We supply complete tending cells to builders of press lines, who fit them between their own presses.
We need a large six-axis industrial robot arm on its own floor stand, with tooling that carries sheet blanks from press to press.

1. Volume: 400 a year.
2. Payload: 125 kg at the tool flange, anywhere within reach, also when standing still at full stretch.
3. Reach: at least 2.9 m from the first axis to the wrist centre.
4. Ranges with a bare flange, axes 1 to 6: ±180°, −40/+160°, −180/+70°, ±300°, ±120°, ±300°.
5. Speeds in the same order: 110, 90, 90, 150, 120 and 235°/s.
6. Repeatability at the flange: ±0.2 mm.
7. Blanks: oily sheet up to 20 kg, about 1.5 by 1.4 m, gripped from above. The blank's middle lies at least 1.3 m to the side of the flange axis, so that the arm stays out of the press.
8. The blank must keep its heading while the arm swings, with at least ±120° of correction.
9. Tool flange to ISO 9409-1, 160 mm bolt circle.
10. The robot's mounting face lies 800 mm above the floor. The floor has eight M24 anchors on a 1,200 mm circle. Stand and connectors stay within 1.5 m square.
11. Total mass with stand and tooling: under 3.5 t, for our lifting gear.
12. Supplies: 400 V drives from our separate cabinet, 24 V, and air at 6 bar.
13. Three shifts in oil mist; IP65.
14. Fitters must be able to release each brake by hand. Positions must survive a power cut.
15. Cost: a premium product; downtime costs our customers more than the purchase.

The maker is a general machinery builder with machining, fabrication, gear cutting, grinding, heat treatment, coating and assembly, and has suppliers for castings, forgings, plastics, rubber, electronics and catalogue parts.

# The design

**What full stretch asks**

The links are 365 mm from axis 1 to the shoulder, 1,280 mm to the elbow, and 1,592 mm forward with a 200 mm offset to the wrist. Reach is 365 + 1,280 + √(1,592² + 200²) = 3,250 mm.

With estimated masses, the shoulder carries (400 kg × 0.6 m + 340 × 1.3 + 215 × 2.4 + 55 × 2.9 + 125 × 3.1) × 9.81 ≈ 17 kNm when the arm lies level. This load case settles the layout.

**Main choices**

| Question | Chosen | Alternative, and why it loses |
|---|---|---|
| Weight on axis 2 | Spring cylinder on a 160 mm crank | A counterweight for the same help needs 6,800 / (9.81 × 0.8 m) ≈ 870 kg, which takes the 3.02 t total past 3.5 t |
| Cables through axis 1 | Hollow reducer, motor beside it | A motor on the axis fills the 68 mm cable way |
| End of axis 1 | Stop pin that rocks to either side | A fixed 32 mm pin and the 60 mm damper at 385 mm radius cost (60 + 32) / 385 rad ≈ 14° of the full turn |
| Heading of the blank | Seventh axis at the boom's tip, motor near the flange | The 6.5 kg gearmotor at the tip adds 6.5 × 9.81 × 1.23 m = 78 Nm to the wrist |
| Large links | Ductile iron, sand cast | Welded boxes need many fitted plates and stress relief for every robot; at 400 a year a pattern pays |

**Balancing the shoulder**

Two packs of three nested springs work in series, at about 130 N/mm. The arm draws the rod out by 180 mm from upright to level, so an estimated 21 kN grows to 44 kN. On the effective 155 mm lever that gives 6.8 kNm.

At the end of the range the pull is about 61 kN. It acts 380 mm outside the frame's joint face, so it tilts the shoulder bearing with 23 kNm; the bearing is rated for 30 kNm, which must also cover the arm's own weight and swing. Axis 1's peak alone is 14.5 kNm, so the worst sum must be worked out before release; it may ask for a larger bearing.

**Torque and speed, axis by axis**

| Axis | Reduction | Motor × ratio × efficiency | Rated / peak, Nm | Motor speed needed / allowed, rpm |
|---|---|---|---|---|
| 1 | 95/25 × 49 = 186 | 38 × 186 × 0.82 | 5,800 / 14,500 | 3,413 / 3,800 |
| 2 | 249 | 38 × 249 × 0.90 | 8,500 / 21,250 | 3,735 / 3,800 |
| 3 | 200 | 6,840, held to the reducer's 5,900 | 5,900 / 14,750 | 3,000 / 3,800 |
| 4 | 3 × 4 × 4.71 = 56.5 | 19 × 56.5 × 0.94 | 1,010 / 2,500 | 1,412 / 2,000 |
| 5 | 6 × 4 × 3.88 = 93 | 12 × 93 × 0.86 | 960 / 2,400 | 1,864 / 2,000 |
| 6 | 102 | 612, held to the reducer's 600 | 600 / 1,500 | 3,995 / 4,000 |

Axes 1, 2, 3 and 6 use bought cycloidal reducers, whose main bearings also carry the links. Axis 4 turns a hollow tube in two taper roller bearings, driven by spur gears from a motor beside it, so the harness runs down the middle. Just behind its front bearing the tube is 142 mm outside and 104 mm inside. Axis 3's peak gives at most 14.75 kNm / 200 cm³ = 74 MPa there.

**Backlash at the flange**

The gears are hobbed and then case-hardened, and their teeth aren't ground. They are cut thin to leave room for distortion, with 0.15 mm of play in each last mesh. On axis 5 that alone is 0.15 × 200 / 99 = 0.30 mm at the flange, most of the 0.4 mm that ±0.2 mm allows. The last pinion shafts of axes 4 and 5 therefore run in eccentric bushes, which set the play to 0.05 mm, or 0.10 mm at the flange. The mesh before axis 5's last keeps 0.25 mm, which adds 0.25 / 100 × 200 / 3.88 = 0.13 mm.

**Reaching into the press**

The boom is a screwed aluminium box, 288 by 80 mm, with its swivel 1,450 mm from the flange axis. Some 50 kg at the tip bends it by about 0.6 mm beyond the yoke (490 N × 1,045³ / 3EI, I = 4.8 × 10⁶ mm⁴).

A 25:1 gearmotor and a 3:1 toothed belt turn the swivel. The belt is drawn to 700 N a strand, so it stays taut up to 2 × 700 × 0.092 m = 128 Nm. That covers the rated 120 Nm with 8 Nm to spare, but not the 300 Nm that the gearmotor could give for moments, so the drive's current is limited to the rated 1.3 A. The tension must be measured at every fitting.

Six 78 mm cups at 0.6 bar of vacuum pull 6 × 287 = 1.7 kN. A 20 kg blank at 2 g in all asks 0.4 kN. At a friction of 0.1 on oil they hold (1.7 − 0.2) × 0.1 = 0.15 kN sideways, but axis 1's full speed at 3.25 m asks 20 × 1.92² × 3.25 = 240 N. Cups with a tread for oily sheet are needed, and their hold in a fast sideways swing is to be tested.

The M12 flange screws get 60 kN each. Bare heads would press 60,000 / 111 ≈ 540 MPa into the aluminium. A hard steel ring spreads this to 46 MPa on average.

**Pieces and how they are made**

| Pieces | Material | Process, and what it asks |
|---|---|---|
| Base, frame, lower arm, arm housing, tube, extender, tilt housing | Ductile iron | Sand cast with cores; draft on the walls, machined only at joints and seats, except the tube, which is turned all over |
| Wrist housing; covers of wrist, gear case and shoulder | Aluminium A356 | Sand cast; keeps the wrist light, where the lever is long |
| Gears and pinion shafts | 16MnCr5 | Hobbed, case-hardened; bores and journals ground |
| Pedestal | S235 | Plate and rolled drum, welded; top faced afterwards |
| Balancer barrel, collar, rod eye | S355 | Honed tube and flame-cut plate, machined |
| Springs | 42CrMo4 | Coiled, quenched and tempered |
| Brackets, rail, yoke | S235 or aluminium 5052 | Laser-cut; bends have an inside radius of 1.5 thicknesses |
| Boom bars, suction frame tubes, hose posts | Aluminium 6061 | Sawn bar and tube, drilled |

Motors, reducers, the hypoid set, bearings, seals, absorbers, cups, ejector and energy chain are bought.

**Cables, air and a power cut**

The harness rises through axis 1, loops over the frame, follows the lower arm and enters the tube from behind. The wrist has its own harness, plugged on the rail above the elbow, so a wrist can be changed alone. Tool air and the seventh motor's cable run in a dress hose outside the arm, in one free loop over axes 4 to 6.

A board in a box on the frame counts the turns of axes 1 to 6 on a lithium cell. A second board has a button for each of these six brakes and one enable button, all behind a silicone membrane.

These buttons need 24 V, and axis 7's brake has none, as its line runs straight from the swivel socket to the motor. A release pack must therefore come with each robot, kept charged at the cabinet: a 24 V battery of 2 Ah with a push button and two plugs. It isn't in the model yet. One plug feeds the brake board through the signal socket; the other opens axis 7's brake through the swivel socket for as long as the pack's button is held. The largest brake draws 0.9 A, so a charge lasts 2 / 0.9 ≈ 2.2 hours. The cabinet is switched off first, and its swivel cable is unplugged only when the drive has discharged.

**Building and servicing it**

1. Join base, axis 1 reducer and frame; bolt them to the pedestal.
2. Fit the shoulder reducer and motors, then the lower arm.
3. Build the upper arm apart and join it at the elbow.
4. Pin on the balancer. Two jack screws through its lid hold the springs while the eye goes on.
5. Add the extender and the wired, tested wrist, drawing the wrist's harness back through the tube.
6. Lay the arm's harness, fill oil and grease, calibrate at the sync marks, and add the tooling.

Oil plugs are reached from outside, except axis 1's drain under the base, and a hatch in the pedestal opens to the cable clamp.

**Check against the brief**

| Need | Verdict |
|---|---|
| 125 kg within reach | Missed for standing still under motor power at full stretch: axis 2 has 8.5 + 6.8 = 15.3 kNm against 17, and axis 3's 5.9 kNm covers the 5.5 of a payload centred at the flange, but not the 6.4 estimated for one centred well beyond it. Both stay under their peaks, and the brakes must take long stops. Axis 3 needs a reducer for over 6.4, and its motor's 6.84 passes by only 7%, so the masses must first be weighed. A payload centred that far out adds 6.4 − 5.5 = 0.9 kNm to the 17, so axis 2 needs a motor of at least (17,900 − 6,800) / (249 × 0.90) ≈ 50 Nm and a reducer for over 11.1 kNm; it is sized last, as the heavier elbow adds more |
| Reach | Met, 3.25 m |
| Ranges | Met with a bare flange: the stops of axes 1, 2, 3 and 5 lie 1.5 to 2° beyond, and axes 4 and 6 have none. The harness twists 300° over 1.45 m in the tube, and its life is to be tested. Boom and dress hose narrow axes 4 to 6 |
| Speeds | To be tested: the ratios allow them, but motors 1 to 3 give full torque only up to 2,000 rpm, and axis 6 has almost no margin, so it may need a faster motor |
| ±0.2 mm | To be tested; axis 5's two spur meshes give 0.23 of the 0.4 mm, and the hypoid set and other axes must be added up first |
| 20 kg blank | Grip on oil missed at full speed and stretch until cups with a tread are fitted. The wrist's load is to be tested by weighing: with the flange level, the blank takes up to 313 of axis 5's 960 Nm, so the 80 kg tool's centre of mass may lie at most 0.82 m out. At that limit the flange may tip only about 39° before axis 6 passes 600 Nm |
| Blank 1.3 m out | Met: the swivel is 1,450 mm out, and the middle of the cups lies √(118² + 85²) = 145 mm off its axis, so it stays at least 1,450 − 145 = 1,305 mm out. With the far cup of the outer arm 160 mm further out, the middle would lie 0.19 m off and come in to 1.26 m |
| Heading | Met, ±135° |
| Flange, anchors, 800 mm | Met: 11 M12 on 160 mm, eight anchor holes on 1,200 mm, base at 800 mm |
| 1.5 m square | Met for the 1,320 mm floor plate and the sockets, which reach about 710 mm from the axis; the plugs and cables on them need more room behind. With the floor plate at the square's front edge, 1,500 − 660 − 710 = 130 mm are left there, too little for straight plugs and the bends of their cables. Angled plugs that stand out at most 120 mm must therefore be packed with each robot; the model doesn't list them yet |
| Under 3.5 t | Met by estimate, 3.02 t, with 0.48 t left for the stronger drives |
| Supplies | Met: sockets for 400 V and 24 V, and a coupling for air at 6 bar |
| IP65, three shifts | To be tested; spring fatigue is the first concern. Each swing to level takes the outer spring from 285 to 605 MPa of shear: its life must be worked out, probably with a true spring steel such as 51CrV4 |
| Brake release, stored position | Release met for axes 1 to 6 while 24 V is on, by the board's buttons. The release pack has still to be added for axis 7, and for all seven in a power cut, so that someone pinned by the arm can be freed. The arm must be slung or propped first, as it may drop when a brake opens. Stored position met for axes 1 to 6; axis 7's motor makes 56 turns over its range, so its encoder must be ordered as multi-turn, and its memory tested |
| Cost | Not costed |

The model that follows doesn't have the stronger drives of axes 2 and 3 yet, and they hold up its release.

design.py (build123d, millimetres) builds the pieces and their assembly, and ends with product, the parts list, where each made piece names the folder of its shop programs. Its other words: bodies: what moves as one, the first standing still; joins: how the copies of a body hold; joints: a tree, each at 0 in the pose drawn; stops: copies that meet at the end of a range; loops: pins that close a linkage; couples: gears, screws, belts and cables; followers: pushed along until they touch; springs: their two ends; cables: drawn only; order: each copy with the way it comes from, and how far; show: about six seconds of the product at work; stands: false if it is held, hung or bolted down; mounted: what a wall, door or bench holds; pushed: stays until it is moved on; yearly: how many are made in a year; spec: the ratings, loads, sizes and flows of such a product; drives: what moves each axis; tools: tool points with their payload; harnesses: wires and cables with their ends, holds and runs, cut to length. Part 1 of 6:

FILE: design.py
"""Six-axis press-tending robot, 125 kg payload, on its pedestal, with a boom and a suction frame that swivels at its tip."""

import functools
import math
from dataclasses import dataclass, replace

from build123d import *


# ---------------------------------------------------------------- axes
# Every link has x forward, y to the robot's left and z up when all axes stand at zero.
PEDESTAL_HEIGHT = 800
SHOULDER_X, SHOULDER_Z = 365, 890
LOWER_ARM, ELBOW_OFFSET, UPPER_ARM, WRIST = 1280, 200, 1592, 200
POSE = {1: -25, 2: -6.5, 3: 37, 4: 0, 5: 59.5, 6: -49, 7: 0}
RANGE = {1: (-180, 180), 2: (-40, 160), 3: (-180, 70), 4: (-300, 300), 5: (-120, 120), 6: (-300, 300), 7: (-135, 135)}

BASE = Pos(0, 0, PEDESTAL_HEIGHT) * Rot(0, 0, 180 - POSE[1])
FRAME = BASE * Rot(0, 0, POSE[1])
LOWER = FRAME * Pos(SHOULDER_X, 0, SHOULDER_Z) * Rot(0, POSE[2], 0)
ELBOW = LOWER * Pos(0, 0, LOWER_ARM) * Rot(0, POSE[3], 0)
TUBE = ELBOW * Pos(0, 0, ELBOW_OFFSET) * Rot(POSE[4], 0, 0)
FORK = TUBE * Pos(UPPER_ARM, 0, 0)
TILT = FORK * Rot(0, POSE[5], 0)
TOOL = TILT * Pos(WRIST, 0, 0) * Rot(POSE[6], 0, 0) * Rot(0, -90, 0)  # z into the flange, x along the boom

# ---------------------------------------------------------------- standards
PITCH = {3: 0.5, 4: 0.7, 5: 0.8, 6: 1, 8: 1.25, 10: 1.5, 12: 1.75, 16: 2, 20: 2.5, 24: 3}
CLEARANCE = {3: 3.4, 4: 4.5, 5: 5.5, 6: 6.6, 8: 9, 10: 11, 12: 13.5, 16: 17.5, 20: 22, 24: 26}
HEAD = {3: 5.5, 4: 7, 5: 8.5, 6: 10, 8: 13, 10: 16, 12: 18, 16: 24, 20: 30}  # ISO 4762
NUT = {8: (7.5, 6.8), 12: (10.4, 10.8)}  # ISO 4032: radius over the corners, height
COUNTERBORE = {4: 8, 6: 11, 8: 15, 10: 18, 12: 20, 16: 28, 20: 33}
KEYS = {19: (6, 2.8), 22: (6, 2.8), 24: (8, 3.3), 30: (8, 3.3), 35: (10, 3.3)}  # DIN 6885 by shaft: width, depth in the hub
LEAD = 1  # lead-in chamfer of bores and spigots
SLIP, CLOSE = 0.04, 0.01  # a pilot's radius is this much under its bore's: turned, and ground
PRESS = 0.03  # a keyed pinion's ground bore is this much under its motor shaft
DRIVE_FIT, HEAVY_FIT = 0.05, 0.09  # interference of wheels and pins, and of bushes and tubes from 60 up
SHIM = 1  # DIN 988, picked in steps of 0.05 to preload each pair of taper roller bearings
DOWEL_FLOAT = 1  # a dowel that clocks a cover or the tool flange stands in a slot that points at the other dowel or the spigot, and is free by this much each way
DRAFT = 2
TOOLING_HOLE = 6.6  # holds a casting on the machine table
MARK_D, MARK_DEPTH = 4, 2  # sync marks: the two at an axis stand in line when it is at zero
SINK_D = {3: 6.72, 6: 13.44}  # ISO 10642
GASKET, GASKET_SEATED = 2, 1.6
# Gears of axes 4 and 5 are cut this many modules thin, which leaves room for what the quench moves: 0.2 to 0.25 of backlash in the fast meshes, and 0.15 in each last one.
FAST_PLAY, LAST_PLAY = 0.05, 0.025
ECCENTRIC, ECCENTRIC_WALL = 0.3, 5  # the shaft of each last pinion runs in two eccentric bushes, which are turned alike until the backlash is 0.05, and then pressed home
CUT = Mode.SUBTRACT


@dataclass(frozen=True)
class Bolts:
    """A set of like screws: thread, length, clamped length, and their places on the joint face."""
    d: int
    length: int
    grip: float
    points: tuple
    kind: str = "ISO4762"

    @property
    def thread(self):
        return math.ceil(self.length - self.grip + 1.5 * PITCH[self.d])


@dataclass(frozen=True)
class Dowel:
    """An ISO 2338 pin that clocks two flanges: half of it is pressed in below the joint face, and half slides in above."""
    d: int
    length: int
    point: tuple

    @property
    def depth(self):
        return (self.length + self.d) / 2

    @property
    def slip(self):
        return self.d + 0.02


@dataclass(frozen=True)
class Gear:
    module: float
    teeth: int
    backlash: float = 0.08
    shift: float = 0

    @property
    def pitch(self):
        return self.module * self.teeth / 2

    @property
    def tip(self):
        return self.pitch + self.module * (1 + self.shift)


@dataclass(frozen=True)
class Fold:
    """A bent sheet: the line of one face on a plane, the sheet to the left of it, and its width along the normal."""
    plane: Plane
    path: tuple
    thickness: float
    width: float

    @property
    def radius(self):
        return 1.5 * self.thickness


def wrist_gear(module, teeth, play=FAST_PLAY, shift=0):
    return Gear(module, teeth, round(play * module, 3), shift)


def up(z, x=0, y=0):
    return Plane((x, y, z), (1, 0, 0), (0, 0, 1))


def down(z, x=0, y=0):
    return Plane((x, y, z), (1, 0, 0), (0, 0, -1))


def left(y, x=0, z=0):
    return Plane((x, y, z), (1, 0, 0), (0, 1, 0))


def right(y, x=0, z=0):
    return Plane((x, y, z), (1, 0, 0), (0, -1, 0))


def front(x, y=0, z=0):
    return Plane((x, y, z), (0, 1, 0), (1, 0, 0))


def rear(x, y=0, z=0):
    return Plane((x, y, z), (0, 1, 0), (-1, 0, 0))


def reverse(plane):
    return Plane(plane.origin, plane.x_dir, -plane.z_dir)


def shifted(plane, point, turn=0):
    return Plane(plane.location * Pos(*point) * Rot(0, 0, turn))


def polar(r, angle, centre=(0, 0)):
    return centre[0] + r * math.cos(math.radians(angle)), centre[1] + r * math.sin(math.radians(angle))


def ring(count, r, start=0):
    return tuple(polar(r, start + 360 * k / count) for k in range(count))


def grid(xs, ys):
    return tuple((x, y) for x in xs for y in ys)


def heading(a, b):
    return math.degrees(math.atan2(b[1] - a[1], b[0] - a[0]))


def grown(circles, by):
    return tuple((x, y, r + by) for x, y, r in circles)


def oblong(x0, x1, y0, y1, r):
    return (x1 - r, y0 + r, r), (x1 - r, y1 - r, r), (x0 + r, y1 - r, r), (x0 + r, y0 + r, r)


def flipped(points):
    """Points or belt circles as seen from the other side of their plane."""
    return tuple((x, -y, *r) for x, y, *r in points)[::-1]


ORIGIN = ((0, 0),)


# ---------------------------------------------------------------- features
def belt(circles):
    """The outline that a belt takes anticlockwise round circles (x, y, r)."""
    if len(circles) == 1:
        return Face(Wire.make_circle(circles[0][2], up(0, *circles[0][:2])))
    pairs = list(zip(circles, circles[1:] + circles[:1]))
    normals = [heading(a, b) - math.degrees(math.acos((a[2] - b[2]) / math.dist(a[:2], b[:2]))) for a, b in pairs]
    edges = []
    for k, (a, b) in enumerate(pairs):
        start, sweep = normals[k - 1], (normals[k] - normals[k - 1]) % 360
        edges.append(Edge.make_three_point_arc(*(polar(a[2], start + sweep * f, a) for f in (0, 0.5, 1))))
        edges.append(Edge.make_line(polar(a[2], normals[k], a), polar(b[2], normals[k], b)))
    return Face(Wire(edges))


def along_belt(circles, count):
    """Evenly spaced points on a belt."""
    outline = belt(circles).outer_wire()
    return tuple((round(p.X, 1), round(p.Y, 1)) for p in outline.positions([(k + 0.5) / count for k in range(count)]))


def chamfered(profile):
    """A profile of (r, h) or (r, h, chamfer) corners as plain points."""
    points = []
    for before, corner, after in zip(profile[-1:] + profile[:-1], profile, profile[1:] + profile[:1]):
        here = Vector(corner[:2])
        ends = [here + (Vector(p[:2]) - here).normalized() * corner[2] for p in (before, after)] if len(corner) > 2 else [here]
        points += [(p.X, p.Y) for p in ends]
    return points


def polygon(corners):
    """A face from (x, y) or (x, y, radius) corners."""
    face = Face(Wire.make_polygon([corner[:2] for corner in corners]))
    for corner in corners:
        if len(corner) > 2:
            face = face.fillet_2d(corner[2], [face.vertices().sort_by_distance(corner[:2])[0]])
    return face


def revolved(plane, corners, mode=Mode.ADD):
    """Revolves (r, h) or (r, h, radius) corners about the plane's normal."""
    section = Plane(plane.origin, plane.x_dir, -plane.y_dir) * polygon(corners)
    revolve(section, Axis(plane.origin, plane.z_dir), mode=mode)


def turned(profile, plane=Plane.XY, mode=Mode.ADD):
    """Revolves (r, h) or (r, h, chamfer) corners about the plane's normal."""
    revolved(plane, chamfered(profile), mode)


def sleeve(bore, outside, length, edge=LEAD):
    """Profile of a plain ring with broken edges."""
    return (bore / 2, 0, edge), (outside / 2, 0, edge), (outside / 2, length, edge), (bore / 2, length, edge)


def prism(plane, face, start, end, mode=Mode.ADD):
    extrude(plane.offset(start) * face, end - start, dir=plane.z_dir, mode=mode)


def rounds(plane, d, start, end, points=ORIGIN, mode=Mode.ADD):
    with Locations([plane.location * Pos(x, y, (start + end) / 2) for x, y in points]):
        Cylinder(d / 2, abs(end - start), mode=mode)


def block(x0, x1, y0, y1, z0, z1, mode=Mode.ADD):
    with Locations(((x0 + x1) / 2, (y0 + y1) / 2, (z0 + z1) / 2)):
        Box(abs(x1 - x0), abs(y1 - y0), abs(z1 - z0), mode=mode)


def curved(inside, outside, bottom, top, middle, sweep, mode=Mode.ADD):
    """Part of a drum about z, over sweep degrees round the direction middle."""
    section = Plane.XZ.rotated((0, 0, middle - sweep / 2)) * polygon([(inside, bottom), (outside, bottom), (outside, top), (inside, top)])
    revolve(section, Axis.Z, sweep, mode=mode)


def radial(r, angle, z):
    """A plane on the outside of a drum about z."""
    return Plane((*polar(r, angle), z), (0, 0, 1), (*polar(1, angle), 0))


def round_about(plane, r, angle, z=0):
    """A plane on the outside of a drum about the normal of another."""
    return Plane(plane.location * radial(r, angle, z).location)


def marked(*planes):
    for plane in planes:
        rounds(plane, MARK_D, -MARK_DEPTH, 1, mode=CUT)


def boss(plane, circles, height, edge=0, draft=DRAFT, mode=Mode.ADD):
    """A drafted boss or pocket on a belt outline, with its far edge rounded; a negative height goes against the normal."""
    far = belt(grown(circles, -abs(height) * math.tan(math.radians(draft))))
    body = Solid.make_loft([belt(circles).outer_wire(), Pos(0, 0, height) * far.outer_wire()], ruled=True)
    if edge:
        body = body.fillet(edge, body.edges().group_by(Axis.Z)[-1 if height > 0 else 0])
    add(plane * body, mode=mode)


def bore(plane, d, depth, at=(0, 0)):
    """A seat below the plane, with a lead-in at its mouth."""
    r = d / 2
    revolved(shifted(plane, at), [(0, -depth), (r, -depth), (r, -LEAD), (r + LEAD, 0), (0, 0)], CUT)


def drilled(face, bolts, sink=0):
    """Clearance holes above the joint face, counterbored by sink above the heads' seat."""
    rounds(face, CLEARANCE[bolts.d], 0, bolts.grip, bolts.points, CUT)
    if sink:
        rounds(face, COUNTERBORE[bolts.d], bolts.grip, bolts.grip + sink, bolts.points, CUT)


def countersunk(face, bolts):
    sink = SINK_D[bolts.d] / 2
    drilled(face, bolts)
    for point in bolts.points:
        revolved(shifted(face.offset(bolts.grip), point), [(0, -sink), (sink, 0), (0, 0)], CUT)


def notches(circles, bolts):
    """A plane on the seat of each screw head, with x toward the belt outline."""
    edge = belt(circles).outer_wire()
    return [shifted(up(bolts.grip), point, heading(point, tuple(edge.closest_points(point)[0]))) for point in bolts.points]


def notched(circles, bolts, height):
    """Clearance holes in a cover, with a notch from its edge for each head."""
    drilled(Plane.XY, bolts)
    for seat in notches(circles, bolts):
        prism(seat, belt(((0, 0, bolts.d), (20, 0, bolts.d))), 0, height, CUT)


def tapped(face, bolts, through=0):
    """Threads below the joint face: through a wall of that thickness, or blind with the tap drill going on."""
    if not through:
        rounds(face, round(bolts.d - PITCH[bolts.d] + 0.001, 1), -bolts.thread - 3 * PITCH[bolts.d], 0, bolts.points, CUT)
    rounds(face, bolts.d, -(through or bolts.thread), 0, bolts.points, CUT)


def dowel_seat(face, dowel):
    rounds(face, dowel.d, -dowel.depth, 0, [dowel.point], CUT)


def dowel_hole(face, dowel):
    rounds(face, dowel.slip, 0, dowel.depth, [dowel.point], CUT)


def dowel_slot(points, d):
    """The belt outline of a dowel's slot at the second point, in line with the first."""
    first, second = points
    return tuple((*polar(side * DOWEL_FLOAT, heading(first, second), second), d / 2) for side in (1, -1))


def dowelled(points, d, depth):
    """A hole that places a cover and a slot that clocks it."""
    rounds(Plane.XY, d, 0, depth, points[:1], CUT)
    prism(Plane.XY, belt(dowel_slot(points, d)), 0, depth, CUT)


def threads(face, bolts, through=0):
    """The tapped holes of a bought piece, as the product lists them."""
    return [{"male": False, "d": bolts.d, "pitch": PITCH[bolts.d], "from": list(face.from_local_coords((x, y, 0))),
             "to": list(face.from_local_coords((x, y, -(through or bolts.thread))))} for x, y in bolts.points]


def folded(fold):
    path, t = [Vector(point) for point in fold.path], fold.thickness
    ways = [(b - a).normalized() for a, b in zip(path, path[1:])]
    sides = [Vector(-way.Y, way.X) for way in ways]
    near, far = [path[0].to_tuple()[:2]], [(path[0] + sides[0] * t).to_tuple()[:2]]
    for k, corner in enumerate(path[1:-1]):
        inward = ways[k].cross(ways[k + 1]).Z > 0
        mitre = corner + (sides[k] + sides[k + 1]) * (t / (1 + sides[k].dot(sides[k + 1])))
        near.append((corner.X, corner.Y, fold.radius + t * inward))
        far.append((mitre.X, mitre.Y, fold.radius + t * (not inward)))
    near.append(path[-1].to_tuple()[:2])
    far.append((path[-1] + sides[-1] * t).to_tuple()[:2])
    prism(fold.plane, polygon(near + far[::-1]), 0, fold.width)


def toothed(gear):
    """The outline of a 20 degree involute gear with hobbed roots; a tooth stands on +x."""
    m, r, angle = gear.module, gear.pitch, math.radians(20)
    base, corner = r * math.cos(angle), 0.25 * m
    half = (math.pi * m / 2 - gear.backlash) / 2 + gear.shift * m * math.tan(angle)
    involute = lambda a: math.tan(a) - a
    depth = (1.25 - gear.shift) * m - corner
    across = half + depth * math.tan(angle) + corner / math.cos(angle)
    root = []
    for slope in (math.pi / 2, 0.6, angle):
        slide, reach = depth / math.tan(slope), depth / math.sin(slope) + corner
        x, y = r - reach * math.sin(slope), -reach * math.cos(slope)
        root.append((math.hypot(x, y), math.degrees((across + slide) / r + math.atan2(y, x))))
    radii = ((root[-1][0] + gear.tip) / 2, gear.tip)
    flank = [root[-1], *((q, math.degrees(half / r + involute(angle) - involute(math.acos(base / q)))) for q in radii)]
    edges, step = [], 360 / gear.teeth
    for k in range(gear.teeth):
        spot = lambda p, side, turn=k * step: polar(p[0], turn + side * p[1])
        arcs = ([spot(p, -1) for p in root], [spot(p, -1) for p in flank], [spot(flank[2], side) for side in (-1, 0, 1)],
                [spot(p, 1) for p in flank[::-1]], [spot(p, 1) for p in root[::-1]],
                [spot(root[0], 1), polar(root[0][0], (k + 0.5) * step), spot(root[0], -1, (k + 1) * step)])
        edges += [Edge.make_three_point_arc(*arc) for arc in arcs]
    return Face(Wire(edges))


def hobbed(gear, start, end):
    """Cuts the tooth gaps of a turned blank between two heights."""
    prism(Plane.XY, Face(Wire.make_circle(gear.tip + 2), [toothed(gear).outer_wire()]), start, end, CUT)


def meshing(gear, turn, mate, toward):
    """How far the mate is turned so that it meshes with a gear turned by turn; it lies in the direction toward."""
    return toward + 180 + 180 / mate.teeth - (turn - toward) * gear.teeth / mate.teeth


def keyway(shaft, start, end, mode=CUT):
    """A DIN 6885 keyway on +x of a hub, or the key that fills it."""
    width, depth = KEYS[shaft]
    block(0, shaft / 2 + depth - 0.3 * (mode != CUT), -width / 2, width / 2, start, end, mode)


# ---------------------------------------------------------------- standard parts
@functools.cache
def make_screw(kind, d, length):
    with BuildPart() as screw:
        if kind != "ISO4026":
            turned(((0, -length), (d / 2, -length, min(0.6, 0.12 * d)), (d / 2, 0), (0, 0)))
        if kind == "ISO4762":
            turned(((0, 0), (HEAD[d] / 2, 0), (HEAD[d] / 2, d, 0.07 * d), (0, d)))
            prism(Plane.XY, polygon(ring(6, 0.46 * d)), 0.45 * d, d, CUT)
        elif kind == "ISO10642":
            turned(((0, d / 2 - SINK_D[d] / 2), (d / 2, d / 2 - SINK_D[d] / 2), (SINK_D[d] / 2, 0), (0, 0)))
            prism(Plane.XY, polygon(ring(6, 0.385 * d)), -0.37 * d, 0, CUT)
        elif kind == "ISO4017":
            prism(Plane.XY, polygon(ring(6, 0.866 * d)), 0, 0.625 * d)
        else:
            turned(((0, -length), (d / 2, -length, 0.6), (d / 2, 0), (0, 0)))
            prism(Plane.XY, polygon(ring(6, 0.29 * d)), -0.5 * d, 0, CUT)
    return screw.part


def make_ring(bore_d, outside, length):
    with BuildPart() as washer:
        rounds(Plane.XY, outside, 0, length)
        rounds(Plane.XY, bore_d, 0, length, mode=CUT)
    return washer.part


def make_nut(d):
    corner, height = NUT[d]
    with BuildPart() as nut:
        prism(Plane.XY, polygon(ring(6, corner)), 0, height)
        rounds(Plane.XY, d, 0, height, mode=CUT)
    return nut.part


def make_dowel(d, length):
    with BuildPart() as dowel:
        turned(((0, 0), (d / 2, 0, d / 10), (d / 2, length, d / 10), (0, length)))
    return dowel.part


def make_inner_ring(size):
    d, outside, width = size
    with BuildPart() as inner:
        turned(sleeve(d, d + 0.32 * (outside - d), width))
    return inner.part


def make_outer_ring(size):
    """The outer ring together with the rollers and their cage."""
    d, outside, width = size
    rollers, race = d / 2 + 0.16 * (outside - d) + 0.03, outside / 2 - 0.14 * (outside - d)
    with BuildPart() as outer:
        turned(((rollers, 1.5), (race, 1.5), (race, 0), (outside / 2, 0, LEAD), (outside / 2, width, LEAD), (race, width), (race, width - 1.5), (rollers, width - 1.5)))
    return outer.part


def eccentric_seat(bearing):
    return bearing[1] + 2 * ECCENTRIC_WALL


def eccentric_mark(bearing):
    """The dot on the thick side of a bush."""
    return ((0, (bearing[1] + ECCENTRIC_WALL - ECCENTRIC) / 2),)


def eccentric_blank(bearing):
    r, width = (eccentric_seat(bearing) + DRIVE_FIT) / 2, bearing[2]
    return (0, 0), (r, 0, LEAD / 2), (r, width, LEAD / 2), (0, width)


def make_eccentric_bush(bearing):
    _, outside, width = bearing
    with BuildPart() as bush:
        turned(eccentric_blank(bearing))
        bore(up(width), outside, width, (0, -ECCENTRIC))
        rounds(up(width), MARK_D / 2, -MARK_DEPTH, 0, eccentric_mark(bearing), CUT)
    return bush.part


def make_seal(size):
    """DIN 3760 radial shaft seal."""
    lip, case, width = size[0] / 2, size[1] / 2, size[2]
    with BuildPart() as seal:
        turned(((lip + 2, 0), (case, 0, LEAD), (case, width, LEAD), (case - 3, width), (case - 3, 3), (lip + 4, 3), (lip + 4, width - 2), (lip + 1, width - 2), (lip, width - 4)))
    return seal.part


def make_o_ring(spigot):
    """3 mm cord, for the groove of a spigot of that diameter."""
    with BuildPart() as cord:
        Torus(spigot / 2 - 0.9, 1.5)
    return cord.part


def o_ring_groove(plane, spigot):
    revolved(plane, [(spigot / 2 - 2.4, -2), (spigot / 2 + 1, -2), (spigot / 2 + 1, 2), (spigot / 2 - 2.4, 2)], CUT)


def face_groove(plane, spigot):
    """Holds the O-ring of that size in a flat face, below the plane."""
    middle, (width, depth) = spigot / 2 - 0.9, O_RING_GROOVE
    revolved(plane, [(middle - width / 2, -depth), (middle + width / 2, -depth), (middle + width / 2, 0), (middle - width / 2, 0)], CUT)


def make_key(length):
    with BuildPart() as key:  # DIN 6885 A 8 x 7, lying along z
        prism(Plane.YZ, belt(((0, 4, 4), (0, length - 4, 4))), 0, 7)
    return key.part


# DIN 3015-1, groups 1a to 6, by the largest bore: screw pitch, length, height
CLAMP_GROUPS = {12: (20, 34, 27), 18: (26, 40, 33), 25.4: (33, 48, 36), 30: (40, 57, 42), 42: (52, 70, 58), 54: (66, 86, 66)}


def clamp_size(d):
    return next(size for largest, size in CLAMP_GROUPS.items() if d <= largest)


def clamp_bolts(d, engaged=6):
    """The two screws of a block clamp for a bundle of diameter d."""
    pitch, _, height = clamp_size(d)
    length = 5 * math.floor((height + engaged - 4) / 5)
    return Bolts(6, length, length - engaged, ((0, -pitch / 2), (0, pitch / 2)))


def clamp_height(d):
    return clamp_size(d)[2] / 2


def make_clamp(d):
    """DIN 3015-1 block clamp, both halves; the bundle runs along x."""
    bolts, (_, length, height) = clamp_bolts(d), clamp_size(d)
    with BuildPart() as clamp:
        prism(Plane.XY, belt(oblong(-15, 15, -length / 2, length / 2, 3)), 0, height)
        turned(((0, -15), (d / 2 + 2, -15), (d / 2, -12), (d / 2, 12), (d / 2 + 2, 15), (0, 15)), front(0, 0, clamp_height(d)), CUT)
        drilled(Plane.XY, bolts, sink=height - bolts.grip)
    return clamp.part


# End stops of axes 1 and 2: a polyurethane damper on a steel core, keyed into a pocket and held by two screws
DAMPER_D, DAMPER_HEIGHT, DAMPER_SUNK, DAMPER_PLAY = 50, 50, 5, 0.1
DAMPER_BOLTS = Bolts(16, 45, 25, ((-25, 0), (25, 0)))
TURN_DAMPER_D, TURN_DAMPER_HEIGHT, TURN_DAMPER_BOLTS = 60, 70, Bolts(20, 70, 44, ((-20, 0), (20, 0)))


def damper_outline(bolts, play=0, d=DAMPER_D):
    return tuple((*point, d / 2 + play) for point in bolts.points)


def damper_pocket(seat, bolts, above, d=DAMPER_D):
    prism(seat, belt(damper_outline(bolts, DAMPER_PLAY, d)), 0, above, CUT)


def make_damper(height, bolts, d=DAMPER_D):
    with BuildPart() as damper:
        prism(Plane.XY, belt(damper_outline(bolts, d=d)), 0, height)
        chamfer(damper.edges().group_by(Axis.Z)[-1], 4)
        drilled(Plane.XY, bolts, sink=height - bolts.grip)
    return damper.part


PLUG_SEALS, PLUG_SPOTS, PLUG_SINK = {8: (8.7, 14, 1), 12: (12.7, 19, 1.5)}, {8: 20, 12: 24}, 2  # bonded seals, and their spot faces
SMALL_PORT, LARGE_PORT = Bolts(8, 10, -1, ORIGIN, "ISO4026"), Bolts(16, 16, -2, ORIGIN, "ISO4026")  # oil plugs that lie just below the surface


def plug_bolts(*points, d=12):
    """Oil plugs on bonded seals."""
    return Bolts(d, d + 4, PLUG_SEALS[d][2], points)


def plug_holes(seat, plugs, above, wall):
    rounds(seat, PLUG_SPOTS[plugs.d], 0, above, plugs.points, CUT)
    tapped(seat, plugs, wall)


# ---------------------------------------------------------------- servo motors
@dataclass(frozen=True)
class Motor:
    """Origin on the flange face; the shaft points to -z."""
    size: int
    length: int
    spigot: int
    circle: int
    screw: int
    flange: int
    shaft: int
    shaft_length: int
    cap: int
    sockets: tuple  # the mouths of its power and signal sockets, or the gland of its flying leads
    stator: int  # diameter of the laminations
    rotor: int  # diameter over the magnets
    stack: int  # length of both

    @property
    def bolts(self):
        return Bolts(self.screw, {8: 25, 10: 30, 12: 40}[self.screw], self.flange, ring(4, self.circle / 2, 45))

    @property
    def overhang(self):
        """Room for the winding at each end of the stack."""
        return round(self.stator / 10)

    @property
    def stack_ends(self):
        start = self.flange + 6 + self.overhang
        return start, start + self.stack


MAIN_MOTOR = Motor(190, 300, 180, 215, 12, 18, 35, 70, 204, (right(-112, -20, 272), right(-112, 20, 272)), stator=170, rotor=112, stack=140)
ROLL_MOTOR = Motor(140, 380, 130, 165, 10, 14, 19, 62, 146, (up(390, -22), up(390, 22)), stator=122, rotor=76, stack=170)
TILT_MOTOR = Motor(105, 270, 95, 115, 8, 12, 22, 45, 100, (up(274, -14), up(274, 14)), stator=88, rotor=57, stack=165)
FLANGE_MOTOR = Motor(105, 190, 95, 115, 8, 12, 19, 35, 100, (right(-54, 0, 84),), stator=88, rotor=57, stack=96)
SPIGOT_LENGTH = 8


def octagon(across, diagonal):
    a, b = across / 2, diagonal * 0.707 - across / 2
    return polygon([(x, y, 4) for x, y in ((a, -b), (a, b), (b, a), (-b, a), (-a, b), (-a, -b), (-b, -a), (b, -a))])


def motor_flange(m):
    return belt(oblong(-m.size / 2, m.size / 2, -m.size / 2, m.size / 2, 0.16 * m.size))


def make_motor_housing(m):
    diagonal, cap = m.circle - HEAD[m.screw] - 4, 0.19 * m.length
    with BuildPart() as housing:
        prism(Plane.XY, motor_flange(m), 0, m.flange)
        prism(Plane.XY, octagon(m.size - 6, diagonal - 4), m.flange, m.length - cap)
        prism(Plane.XY, octagon(m.cap, diagonal), m.length - cap, m.length)
        chamfer(housing.edges().group_by(Axis.Z)[-1], 3)
        rounds(up(m.length), 9, -3, 0, ring(4, diagonal / 2 - 12, 45), CUT)  # the cap's sunk screws
        turned(((0, -SPIGOT_LENGTH + 1), (m.spigot / 2 - SLIP / 2, -SPIGOT_LENGTH + 1, LEAD), (m.spigot / 2 - SLIP / 2, 0), (0, 0)))
        o_ring_groove(up(-3.5), m.spigot)
        for socket in m.sockets:
            rounds(socket, min(26, m.size / 4), -12, 0)
        rounds(Plane.XY, m.stator, m.flange + 6, m.length - 14, mode=CUT)
        rounds(Plane.XY, m.shaft + 5.1, -SPIGOT_LENGTH, m.flange + 6, mode=CUT)
        drilled(Plane.XY, m.bolts)
    return housing.part


def make_motor_stator(m):
    with BuildPart() as stator:
        turned(sleeve(m.rotor + 1, m.stator, m.stack), up(m.stack_ends[0]))
    return stator.part


def make_motor_rotor(m):
    core, journal, tail, (start, end) = m.rotor / 2, m.shaft / 2 + 2.5, m.length - 16, m.stack_ends
    with BuildPart() as rotor:
        turned(((0, -m.shaft_length), (m.shaft / 2, -m.shaft_length, LEAD), (m.shaft / 2, -SPIGOT_LENGTH), (journal, -SPIGOT_LENGTH), (journal, m.flange + 6.1),
                (journal + 5, m.flange + 6.1), (journal + 5, start), (core, start), (core, end), (journal, end), (journal, tail), (0, tail)))
        keyway(m.shaft, -m.shaft_length + 4, -SPIGOT_LENGTH - 4, Mode.ADD)
    return rotor.part


def make_motor_brake(m):
    with BuildPart() as brake:
        turned(sleeve(m.shaft + 5.1, m.stator, 0.13 * m.length, 2), up(m.stack_ends[1] + m.overhang))
    return brake.part


def make_motor_resolver(m):
    with BuildPart() as resolver:
        turned(sleeve(m.shaft + 5.1, 0.6 * m.stator, 18), up(m.length - 32))
    return resolver.part


def input_profile(m, stem, length):
    """A reducer's input pinion: a sleeve on the motor shaft and a stem of that diameter; origin on the motor's flange face."""
    hub, end = m.shaft / 2 + 8, -m.shaft_length - 2
    return ((m.shaft / 2, -SPIGOT_LENGTH, LEAD), (m.shaft / 2, end), (0, end), (0, -length), (stem / 2, -length, LEAD), (stem / 2, end - 8), (hub, end - 4), (hub, -SPIGOT_LENGTH, LEAD))


def make_input(m, stem, length):
    with BuildPart() as pinion:
        turned(input_profile(m, stem, length))
        keyway(m.shaft, -m.shaft_length, -SPIGOT_LENGTH)
    return pinion.part


def make_keyed_gear(gear, profile, shaft, face):
    """A spur gear on a keyed bore, with its teeth between the two heights of face."""
    with BuildPart() as wheel:
        turned(profile)
        hobbed(gear, *face)
        keyway(shaft, min(p[1] for p in profile), max(p[1] for p in profile))
    return wheel.part


def hub_profile(gear, shaft, hub, width, length):
    """Blank of a gear with teeth from 0 to width and a hub up to length."""
    r = (shaft - PRESS) / 2
    return (r, 0, LEAD), (gear.tip, 0), (gear.tip, width), (hub / 2, width), (hub / 2, length, LEAD), (r, length, LEAD)


# ---------------------------------------------------------------- pedestal
PEDESTAL_D, PEDESTAL_WALL = 1040, 12
FLOOR_PLATE = (1320, 760, 25)  # outside, hole, thickness
TOP_PLATE, TOP_PLATE_BLANK = (1100, 560, 38), 40  # faced, tapped and reamed after welding
SHELL_HEIGHT = PEDESTAL_HEIGHT - FLOOR_PLATE[2] - TOP_PLATE[2]
ANCHORS = ring(8, 600, 22.5)  # for M24 floor anchors
GUSSET = ((0, 20), (20, 0), (120, 0), (120, 25), (25, 260), (0, 260))
FOOT_HEIGHT = 120
FOOT_BOLTS = Bolts(24, 160, FOOT_HEIGHT + 2, tuple(polar(380, side * (90 + a)) for side in (1, -1) for a in (-52.5, -37.5, 37.5, 52.5)), "ISO4017")
FOOT_DOWELS = ((0, -380), (0, 380))
WASHER_SEAT = FOOT_HEIGHT - 2
# Through the hatch a fitter reaches the harness under the base
HATCH_ANGLE, HATCH_SWEEP, HATCH_BOTTOM, HATCH_TOP = 62, 47, 315, 635
HATCH_LAP, HATCH_COVER_SWEEP = 30, 56
HATCH_SCREW = Bolts(8, 16, 4, ORIGIN)
HATCH_FACES = [radial(PEDESTAL_D / 2, HATCH_ANGLE + side * (HATCH_SWEEP + HATCH_COVER_SWEEP) / 4, z) for side in (-1, 1) for z in (HATCH_BOTTOM + 20, (HATCH_BOTTOM + HATCH_TOP) / 2, HATCH_TOP - 20)]


def make_floor_plate():
    with BuildPart() as plate:
        add(make_ring(FLOOR_PLATE[1], FLOOR_PLATE[0], FLOOR_PLATE[2]))
        rounds(Plane.XY, 40, 0, FLOOR_PLATE[2], ANCHORS, CUT)
    return plate.part


def make_pedestal_shell():
    with BuildPart() as shell:
        add(make_ring(PEDESTAL_D - 2 * PEDESTAL_WALL, PEDESTAL_D, SHELL_HEIGHT))
        curved(PEDESTAL_D / 2 - PEDESTAL_WALL - 1, PEDESTAL_D / 2 + 1, HATCH_BOTTOM, HATCH_TOP, HATCH_ANGLE, HATCH_SWEEP, CUT)
        for face in HATCH_FACES:
            tapped(face, HATCH_SCREW, PEDESTAL_WALL + 1)
    return shell.part


def make_hatch_cover():
    with BuildPart() as cover:
        curved(PEDESTAL_D / 2, PEDESTAL_D / 2 + HATCH_SCREW.grip, HATCH_BOTTOM - HATCH_LAP, HATCH_TOP + HATCH_LAP, HATCH_ANGLE, HATCH_COVER_SWEEP)
        for face in HATCH_FACES:
            rounds(face, CLEARANCE[HATCH_SCREW.d], -1, HATCH_SCREW.grip + 1, mode=CUT)
    return cover.part


def make_gusset():
    with BuildPart() as gusset:
        prism(Plane.XY, polygon(GUSSET), 0, PEDESTAL_WALL)
    return gusset.part


def make_top_plate():
    with BuildPart() as plate:
        add(make_ring(TOP_PLATE[1], TOP_PLATE[0], TOP_PLATE[2]))
        tapped(up(TOP_PLATE[2]), FOOT_BOLTS, TOP_PLATE[2])
        rounds(Plane.XY, 20, 0, TOP_PLATE[2], FOOT_DOWELS, CUT)
    return plate.part


# ---------------------------------------------------------------- base
FOOT = ((30, 0, 430), (0, 0, 430))
TAIL_END, TAIL_HEIGHT, TUNNEL = -680, 245, 120
TAIL = oblong(TAIL_END, -150, -150, 150, 30)  # the connector box
TAIL_ROOM = oblong(TAIL_END + 28, -150, -TUNNEL, TUNNEL, 24)
TAIL_CEILING, TAIL_FLOOR, TAIL_FLOOR_END = 210, 14, -505  # it has a floor where it overhangs the pedestal
STOP_PADS = [shifted(up(100), polar(285, angle), angle) for angle in (45, -45)]
NECK_PAD = shifted(up(100), polar(255, 14), 14)
BASE_TOP, BASE_CEILING, FOOT_CEILING, FOOT_WALL = 300, 255, 85, 30
BAND_D, BAND_BOTTOM, BAND_TOP, BAND_THICKNESS = 548, 208, 296, 2
NECK_D, LIP_D, CROWN_D, BAND_PAD_D = 510, 566, 540, 20
CARRIER_1_SEAT = down(BASE_TOP - 8)
CARRIER_1_D = 400
CARRIER_1_BOLTS = Bolts(16, 70, 35, ring(18, 165, 10))
SLEEVE_D, SLEEVE_BORE, SLEEVE_FLANGE = 80, 68, 125
SLEEVE_SEAT = down(BASE_CEILING + 2)
SLEEVE_BOLTS, SLEEVE_SPOT = Bolts(6, 20, 8, ring(4, 53, 45)), 170
# The oil of axis 1 stands on the base: one O-ring lies round the sleeve, one in the carrier's face, and a plug between them drains it
SLEEVE_GROOVE, CARRIER_O_RING, O_RING_GROOVE = -8, 224.8, (4, 2.4)
DRAIN_PLUG = plug_bolts((72, 0), d=8)
SLEEVE = ((SLEEVE_BORE / 2, 8, 2), (SLEEVE_FLANGE / 2, 8, LEAD), (SLEEVE_FLANGE / 2, 0), (SLEEVE_D / 2, 0), (SLEEVE_D / 2, -320, LEAD), (SLEEVE_BORE / 2, -320, 2))
BAND_SCREW = Bolts(6, 12, BAND_THICKNESS, ORIGIN)
BAND_SWEEP, BAND_ANGLES = 284, (-130, -65, 0, 65, 130)
BAND_FACES = [radial(BAND_D / 2, a, 275) for a in BAND_ANGLES]
BAND_TABS, BAND_TAB_SWEEP, BAND_TAB_TOP = (-65, -13, 69, 121), 6, 338
SOCKET_FACE = Plane((TAIL_END + 130 * math.tan(math.radians(DRAFT)), 0, 130), (0, 1, 0), (-math.cos(math.radians(DRAFT)), 0, math.sin(math.radians(DRAFT))))
SOCKET_WINDOW = oblong(-95, 95, -65, 65, 20)
SOCKET_PLATE_BOLTS = Bolts(6, 16, 4, grid((-108, 0, 108), (-80, 80)))
POWER_SOCKET, SIGNAL_SOCKET, SWIVEL_SOCKET, AIR_INLET, AIR_THREAD = (0, 25), (55, -35), (0, -35), (-50, -35), 12
ROUND_SOCKETS = SIGNAL_SOCKET, SWIVEL_SOCKET
POWER_SOCKET_BOLTS, POWER_CUT_OUT = Bolts(4, 10, 5, grid((-65, 65), (-16, 16))), oblong(-54, 54, -17.5, 17.5, 3)  # housing size 24 B
SIGNAL_SOCKET_BOLTS = Bolts(3, 8, 3, grid((-14, 14), (-14, 14)))
STRAP_FACE = down(FOOT_CEILING, -250)
STRAP_BOLTS = Bolts(8, 20, 6, ((0, -143), (0, 143)))
EARTH_WASHER, EARTH_RING = (6.4, 11, 0.7), 0.8
EARTH_FACE, EARTH_SPOT = down(FOOT_CEILING + 2, -300, -150), 24  # a bare, milled spot of the casting
EARTH_SCREW = Bolts(6, 12, EARTH_WASHER[2] + EARTH_RING, ORIGIN)  # clamps the ring of the earth lead onto a serrated washer
TRUNK, BRANCH, TWIG, TAIL_WIRES = 34, 30, 15, 12  # the harness at axis 1, along the lower arm, in the tube, and in the wrist
POWER_LEAD, SIGNAL_LEAD = 8, 5  # the flying leads of motor 6
SYNC_ANGLE = 105
SYNC = Fold(Plane((0, 0, 0), (*polar(1, SYNC_ANGLE), 0), (*polar(1, SYNC_ANGLE - 90), 0)).offset(-30), ((345, 375), (355, FOOT_HEIGHT), (410, FOOT_HEIGHT)), 8, 60)
SYNC_FACE = shifted(up(FOOT_HEIGHT), polar(392, SYNC_ANGLE), SYNC_ANGLE)
SYNC_BOLTS = Bolts(8, 20, SYNC.thickness, ((0, -15), (0, 15)))
SYNC_TIP = Plane(SYNC.plane.location * Pos(*SYNC.path[0], SYNC.width / 2) * Rot(0, 0, heading(SYNC.path[1], SYNC.path[0])) * Rot(90, 0, 0))
SYNC_NOTCH = ((-3, 0), (1, -2.4), (1, 2.4))
# The stop pin of axis 1 rocks between two cheeks on the connector box, so that the frame's damper meets its head 1.5 degrees beyond each end of the range.
# The pin stays rigid, and its flank crushes one of two absorbers: 11 kJ in 7 degrees more, where the robot brings 9.7 at full reach and speed. The head's horn stays on the damper's flat side all that way
STOP_1_RADIUS, STOP_TILT, STOP_PIVOT, STOP_PIVOT_HEIGHT = 385, 30, (40, 110), 42
STOP_PIVOT_BLANK = ((0, 0), ((STOP_PIVOT[0] + DRIVE_FIT) / 2, 0, LEAD), ((STOP_PIVOT[0] + DRIVE_FIT) / 2, STOP_PIVOT[1], LEAD), (0, STOP_PIVOT[1]))
STOP_SEAT, STOP_SEAT_OUTLINE = up(TAIL_HEIGHT - 2, -STOP_1_RADIUS), oblong(-60, 60, -118, 118, 12)
STOP_THICKNESS, STOP_HUB, STOP_NECK, STOP_PLAY = 40, 72, 32, 0.5
STOP_HORN, STOP_HORN_ANGLE, STOP_FLANK, STOP_FLANK_RISE = (26, 148, 12), 40, 100, 12
STOP_TOP = STOP_HORN[1] + STOP_HORN[2]
STOP_TIP = STOP_HORN[0] + STOP_HORN[2] / math.tan(math.radians(STOP_HORN_ANGLE / 2))
STOP_HALF = ((*polar(STOP_FLANK, STOP_TILT + STOP_FLANK_RISE), 6), (STOP_NECK / 2, 96, 12), (STOP_NECK / 2, STOP_TOP - (STOP_TIP - STOP_NECK / 2) * math.tan(math.radians(STOP_HORN_ANGLE)), 12),
             (STOP_TIP, STOP_TOP, STOP_HORN[2]))
ABSORBER_D, ABSORBER_HEIGHT, ABSORBER_STUD = 56, 60, Bolts(12, 16, 0, ORIGIN)
ABSORBER_SLOPE = math.tan(math.radians(STOP_FLANK_RISE))
ABSORBER_SEATS = [shifted(STOP_SEAT, (0, side * (ABSORBER_HEIGHT - STOP_PIVOT_HEIGHT) / ABSORBER_SLOPE)) for side in (1, -1)]
STOP_CHEEK = (35, 120, 80)
STOP_CHEEK_X = STOP_THICKNESS / 2 + STOP_PLAY + STOP_CHEEK[0] / 2
STOP_BOLTS = Bolts(16, 110, STOP_CHEEK[2], ((0, -42), (0, 42)))
STOP_CHEEK_SEATS = [shifted(STOP_SEAT, (side * STOP_CHEEK_X, 0)) for side in (1, -1)]
STOP_WALL = STOP_SEAT.origin.Z - TAIL_CEILING
BASE_TOOLING = tuple(polar(303, a) for a in (-120, -15, 15, 120, -75, 75))


@functools.cache
def base_body():
    with BuildPart() as body:
        boss(Plane.XY, FOOT, FOOT_HEIGHT, edge=14)
        boss(Plane.XY, TAIL, TAIL_HEIGHT, edge=18)
        revolved(Plane.XY, [(0, 100), (NECK_D / 2 + 25, 100), (NECK_D / 2 + 25, FOOT_HEIGHT), (NECK_D / 2, FOOT_HEIGHT, 14), (NECK_D / 2, 175, 10), (LIP_D / 2, 175, 8),
                            (LIP_D / 2, BAND_BOTTOM - 4, 6), (CROWN_D / 2, BAND_BOTTOM - 4), (CROWN_D / 2, BASE_TOP, 3), (0, BASE_TOP)])
        for face in BAND_FACES:  # the band stands off the rough casting on pads
            rounds(face, BAND_PAD_D, -8, -0.2)
        for pad in STOP_PADS:
            boss(pad, oblong(-50, 50, -50, 50, 14), 68, edge=6)
        boss(NECK_PAD, oblong(-30, 30, -52, 52, 12), 68, edge=6)
    return body.part


@functools.cache
def base_room():
    with BuildPart() as room:
        boss(up(-3), grown(FOOT, -FOOT_WALL), FOOT_CEILING + 3, edge=18)
        for point in FOOT_BOLTS.points + FOOT_DOWELS:  # a rib from the wall to each bolt
            prism(shifted(Plane.XY, point, heading((0, 0), point)), belt(((0, 0, 26), (80, 0, 26))), -3, FOOT_HEIGHT, CUT)
        for pad in STOP_PADS:
            boss(pad.offset(-30), oblong(-80, 22, -24, 24, 12), 68, edge=10)
        revolved(Plane.XY, [(0, 0), (225, 0), (225, BASE_CEILING, 18), (SLEEVE_D / 2 - 5, BASE_CEILING), (SLEEVE_D / 2 - 5, BASE_TOP + 1), (0, BASE_TOP + 1)])
        boss(up(-3), TAIL_ROOM, TAIL_CEILING + 3, edge=12)
        block(TAIL_END, TAIL_FLOOR_END, -150, 150, -3, TAIL_FLOOR, CUT)
        prism(SOCKET_FACE, belt(SOCKET_WINDOW), -45, 1)
    return room.part


def make_base():
    with BuildPart() as base:
        add(base_body())
        add(base_room(), mode=CUT)
        bore(up(BASE_TOP), CARRIER_1_D, 8)
        bore(reverse(CARRIER_1_SEAT), SLEEVE_D + 0.1, 40)
        rounds(SLEEVE_SEAT, SLEEVE_SPOT, 0, 3, mode=CUT)
        bore(SLEEVE_SEAT, SLEEVE_D + 0.1, 2 * LEAD)
        tapped(SLEEVE_SEAT, SLEEVE_BOLTS)
        tapped(SLEEVE_SEAT, DRAIN_PLUG, CARRIER_1_SEAT.origin.Z - SLEEVE_SEAT.origin.Z)
        drilled(CARRIER_1_SEAT, CARRIER_1_BOLTS, sink=3)
        rounds(Plane.XY, CLEARANCE[24], 0, FOOT_HEIGHT, FOOT_BOLTS.points, CUT)
        rounds(Plane.XY, 50, WASHER_SEAT, FOOT_HEIGHT, FOOT_BOLTS.points, CUT)
        rounds(Plane.XY, 20.05, 0, 30, FOOT_DOWELS, CUT)
        rounds(Plane.XY, TOOLING_HOLE, 0, FOOT_HEIGHT, BASE_TOOLING, CUT)
        for face in BAND_FACES:
            tapped(face, BAND_SCREW)
        tapped(SOCKET_FACE, SOCKET_PLATE_BOLTS)
        tapped(STRAP_FACE, STRAP_BOLTS)
        tapped(SYNC_FACE, SYNC_BOLTS)
        rounds(EARTH_FACE, EARTH_SPOT, 0, 3, mode=CUT)
        tapped(EARTH_FACE, EARTH_SCREW)
        prism(STOP_SEAT, belt(STOP_SEAT_OUTLINE), 0, 3, CUT)
        for seat in STOP_CHEEK_SEATS:
            tapped(seat, STOP_BOLTS, STOP_WALL)
        for seat in ABSORBER_SEATS:
            tapped(seat, ABSORBER_STUD)
    return base.part


def make_stop_pin():
    with BuildPart() as pin:  # origin on its pivot; one flank lies on an absorber at each end of its swing
        prism(Plane.XY, polygon([(0, 0), *STOP_HALF, *((-x, y, r) for x, y, r in STOP_HALF[::-1])]), 0, STOP_THICKNESS)
        rounds(Plane.XY, STOP_HUB, 0, STOP_THICKNESS)
        fillet(pin.edges().filter_by(Axis.Z).filter_by(lambda e: 10 < e.center().Y < STOP_HUB / 2), 8)
        rounds(Plane.XY, STOP_PIVOT[0] + STOP_PLAY, 0, STOP_THICKNESS, mode=CUT)
    return pin.part


def make_stop_pivot():
    return make_turned(STOP_PIVOT_BLANK)


def make_stop_absorber():
    r, stud = ABSORBER_D / 2, ABSORBER_STUD
    return make_turned(((0, -stud.length), (stud.d / 2, -stud.length, 0.6), (stud.d / 2, 0), (r, 0), (r, ABSORBER_HEIGHT - r * ABSORBER_SLOPE), (0, ABSORBER_HEIGHT)))


def make_stop_cheek():
    with BuildPart() as cheek:
        Box(*STOP_CHEEK, align=(Align.CENTER, Align.CENTER, Align.MIN))
        drilled(Plane.XY, STOP_BOLTS)
        rounds(front(0, 0, STOP_PIVOT_HEIGHT), STOP_PIVOT[0], -STOP_CHEEK[0], STOP_CHEEK[0], mode=CUT)
    return cheek.part


def make_band():
    """The bright band that takes the cams of an optional axis 1 position switch; it stops short of the connector box."""
    with BuildPart() as band:
        curved(BAND_D / 2, BAND_D / 2 + BAND_THICKNESS, BAND_BOTTOM, BAND_TOP, 0, BAND_SWEEP)
        for angle in BAND_TABS:
            curved(BAND_D / 2, BAND_D / 2 + BAND_THICKNESS, BAND_TOP, BAND_TAB_TOP, angle, BAND_TAB_SWEEP)
        for face in BAND_FACES:
            rounds(face, CLEARANCE[6], -1, BAND_THICKNESS + 1, mode=CUT)
    return band.part


def make_cable_sleeve():
    with BuildPart() as tube:
        turned(SLEEVE)
        o_ring_groove(up(SLEEVE_GROOVE), SLEEVE_D)
        drilled(Plane.XY, SLEEVE_BOLTS)
    return tube.part


def make_socket_plate():
    with BuildPart() as plate:
        prism(Plane.XY, belt(oblong(-118, 118, -92, 92, 8)), 0, 4)
        drilled(Plane.XY, SOCKET_PLATE_BOLTS)
        prism(up(0, *POWER_SOCKET), belt(POWER_CUT_OUT), 0, 4, CUT)
        rounds(Plane.XY, 25, 0, 4, ROUND_SOCKETS, CUT)
        rounds(Plane.XY, AIR_THREAD + 0.5, 0, 4, [AIR_INLET], CUT)
        tapped(up(4, *POWER_SOCKET), POWER_SOCKET_BOLTS, 4)
        for socket in ROUND_SOCKETS:
            tapped(up(4, *socket), SIGNAL_SOCKET_BOLTS, 4)
    return plate.part


def make_power_socket():
    with BuildPart() as socket:  # heavy-duty bulkhead housing 24 B with six 4-pole modules
        prism(Plane.XY, belt(oblong(-70, 70, -21.5, 21.5, 5)), 0, 5)
        prism(Plane.XY, belt(oblong(-60, 60, -21.5, 21.5, 5)), 0, 29)
        prism(Plane.XY, belt(grown(POWER_CUT_OUT, -0.5)), -12, 0)
        prism(Plane.XY, belt(grown(POWER_CUT_OUT, -0.5)), 14, 29, CUT)
        drilled(Plane.XY, POWER_SOCKET_BOLTS)
    return socket.part


def make_signal_socket():
    with BuildPart() as socket:  # M23 flange socket
        prism(Plane.XY, belt(oblong(-18, 18, -18, 18, 3)), 0, 3)
        rounds(Plane.XY, 23, -12, 22)
        rounds(Plane.XY, 19, 8, 22, mode=CUT)
        drilled(Plane.XY, SIGNAL_SOCKET_BOLTS)
    return socket.part


def make_air_coupling():
    with BuildPart() as coupling:  # bulkhead push-in fitting
        prism(Plane.XY, polygon(ring(6, 10)), 0, 6)
        rounds(Plane.XY, AIR_THREAD, -16, 24)
        rounds(Plane.XY, 6, -16, 24, mode=CUT)
    return coupling.part


def make_cable_strap():
    with BuildPart() as strap:
        prism(Plane.XY, belt(oblong(-25, 25, -158, 158, 8)), 0, 6)
        drilled(Plane.XY, STRAP_BOLTS)
        tapped(up(6), clamp_bolts(TRUNK), 6)
    return strap.part


def make_sync_bracket():
    """Carries the calibration mark of axis 1 up to the fluted ring."""
    with BuildPart() as bracket:
        folded(SYNC)
        drilled(SYNC_FACE, SYNC_BOLTS)
        prism(SYNC_TIP, polygon(SYNC_NOTCH), -2 * SYNC.thickness, 2 * SYNC.thickness, CUT)
    return bracket.part


# ---------------------------------------------------------------- axis 1
RING_D, RING_BOTTOM, RING_TOP, CASE_1_D = 660, 345, 445, 524
RING_FACE = down(RING_TOP)
RING_BOLTS = Bolts(16, 50, 26, ring(24, 305, 7.5))
CENTRE_GEAR, PINION_1 = Gear(3, 95), Gear(3, 25)
CENTRE_GEAR_FACE = up(470)
CENTRE_GEAR_BOLTS = Bolts(10, 25, 12, ring(8, 88))
CENTRE_GEAR_BLANK = ((68, 0, LEAD), (CENTRE_GEAR.tip, 0), (CENTRE_GEAR.tip, 30), (122, 30), (118, 12), (68, 12, LEAD))
DECK = 560

MOTOR_1 = up(DECK, -CENTRE_GEAR.pitch - PINION_1.pitch)
PINION_1_BLANK = hub_profile(PINION_1, MAIN_MOTOR.shaft, 56, 34, 84)
SEAL_1 = (SLEEVE_D, 100, 10)


def make_reducer_1_case():
    with BuildPart() as case:
        turned(((212, BASE_TOP + 5), (CASE_1_D / 2, BASE_TOP + 5, 3), (CASE_1_D / 2, RING_BOTTOM), (RING_D / 2, RING_BOTTOM, 4), (RING_D / 2, RING_TOP, 3),
                (CASE_1_D / 2 - SLIP, RING_TOP), (CASE_1_D / 2 - SLIP, RING_TOP + 12, LEAD), (212, RING_TOP + 12)))
        o_ring_groove(up(RING_TOP + 6), CASE_1_D)
        drilled(RING_FACE, RING_BOLTS)
        rounds(RING_FACE, 44, RING_BOLTS.grip, RING_TOP - RING_BOTTOM, ring(24, 314, 7.5), CUT)
        prism(shifted(Plane.XY, polar(RING_D / 2 + 1, SYNC_ANGLE), SYNC_ANGLE), polygon(SYNC_NOTCH), RING_BOTTOM, RING_BOTTOM + 55, CUT)
    return case.part


def make_reducer_1_carrier():
    seat = CARRIER_1_SEAT.origin.Z
    with BuildPart() as carrier:
        turned(((80.1, seat), (CARRIER_1_D / 2 - SLIP, seat, LEAD), (CARRIER_1_D / 2 - SLIP, BASE_TOP + 2), (211.9, BASE_TOP + 2), (211.9, RING_TOP + 8), (80.1, RING_TOP + 8),
                (80.1, 350.1), (90.1, 350.1), (90.1, 329.9), (80.1, 329.9)))
        tapped(CARRIER_1_SEAT, CARRIER_1_BOLTS)
        face_groove(CARRIER_1_SEAT, CARRIER_O_RING)
    return carrier.part


def make_reducer_1_input():
    top = CENTRE_GEAR_FACE.origin.Z
    with BuildPart() as hub:
        turned(((60, 330), (90, 330), (90, 350), (80, 350), (80, RING_TOP + 9), (104, RING_TOP + 9), (104, top), (68 - SLIP, top), (68 - SLIP, top + 8, LEAD), (60, top + 8)))
        tapped(CENTRE_GEAR_FACE, CENTRE_GEAR_BOLTS, 16)
    return hub.part


def make_centre_gear():
    with BuildPart() as gear:
        turned(CENTRE_GEAR_BLANK)
        hobbed(CENTRE_GEAR, 0, 30)
        drilled(Plane.XY, CENTRE_GEAR_BOLTS)
    return gear.part


def make_pinion_1():
    return make_keyed_gear(PINION_1, PINION_1_BLANK, MAIN_MOTOR.shaft, (0, 34))


# ---------------------------------------------------------------- frame
FRAME_LEFT, FRAME_RIGHT = left(130, SHOULDER_X, SHOULDER_Z), right(-110, SHOULDER_X, SHOULDER_Z)
FRAME_OUTLINE = ((SHOULDER_X, SHOULDER_Z, 294), (125, 492, 32), (415, 502, 52), (548, 650, 52))
FRAME_PAD = ((497, 593, 62), (548, 650, 62), (563, 704, 62))  # a raised strip down the leg's front
FRAME_CHEEK = ((SHOULDER_X, SHOULDER_Z, 262), (135, 505, 32), (390, 520, 36))
TURRET = ((0, 0, 195), (-30, 255, 60), (0, 0, 312), (-30, -255, 60))
GEAR_ROOM = ((0, 0, 168), (-30, 200, 55), (0, 0, 255), (-30, -200, 55))
GEAR_GALLERY = ((0, 0, 167), (-32, 232, 55), (0, 0, 288), (-32, -232, 55))
DECK_PAD = ((0, 0, 56), (-20, 245, 30), (-120, 235, 30), (-180, 0, 132))
TRUNNION = (-250, 790)  # x and z of the balancer's pivot
BALANCER_Y, LUG_OFFSET, LUG_THICKNESS = -490, 190, 40
OUTRIGGER = oblong(TRUNNION[0] - 110, TRUNNION[0] + 260, 472, 529, 24)
OUTRIGGER_END, OUTRIGGER_TOP = -712, 514
LUG_SEAT, LUG_SEATS = up(OUTRIGGER_TOP, TRUNNION[0]), (oblong(-124, 102, -404, -279, 12), oblong(-124, 102, -726, -650, 12))
LUG_FACES = [down(OUTRIGGER_TOP, TRUNNION[0], BALANCER_Y + side * LUG_OFFSET) for side in (1, -1)]
LUG_BOLTS = Bolts(16, 60, 28, ((-62, 0), (0, 0), (62, 0)))
SHOULDER_OPENING = 410
COVER_2_BOLTS = Bolts(10, 30, 12, ring(16, 229, 11.25))
CASE_2_D, CASE_2_FLANGE = 400, 452
CASE_2_BOLTS = Bolts(12, 50, 28, ring(24, 213, 7.5))
BAY = left(130, 322, 578)
BAY_RECESS, BAY_DEPTH, BAY_WALL = oblong(-70, 70, -36, 36, 8), 24, 8
BAY_OUTLINE, BAY_PLATE = oblong(-90, 90, -46, 46, 10), 3
BAY_BOLTS = Bolts(6, 16, BAY_PLATE + GASKET_SEATED, grid((-80, 80), (-28, 28)))
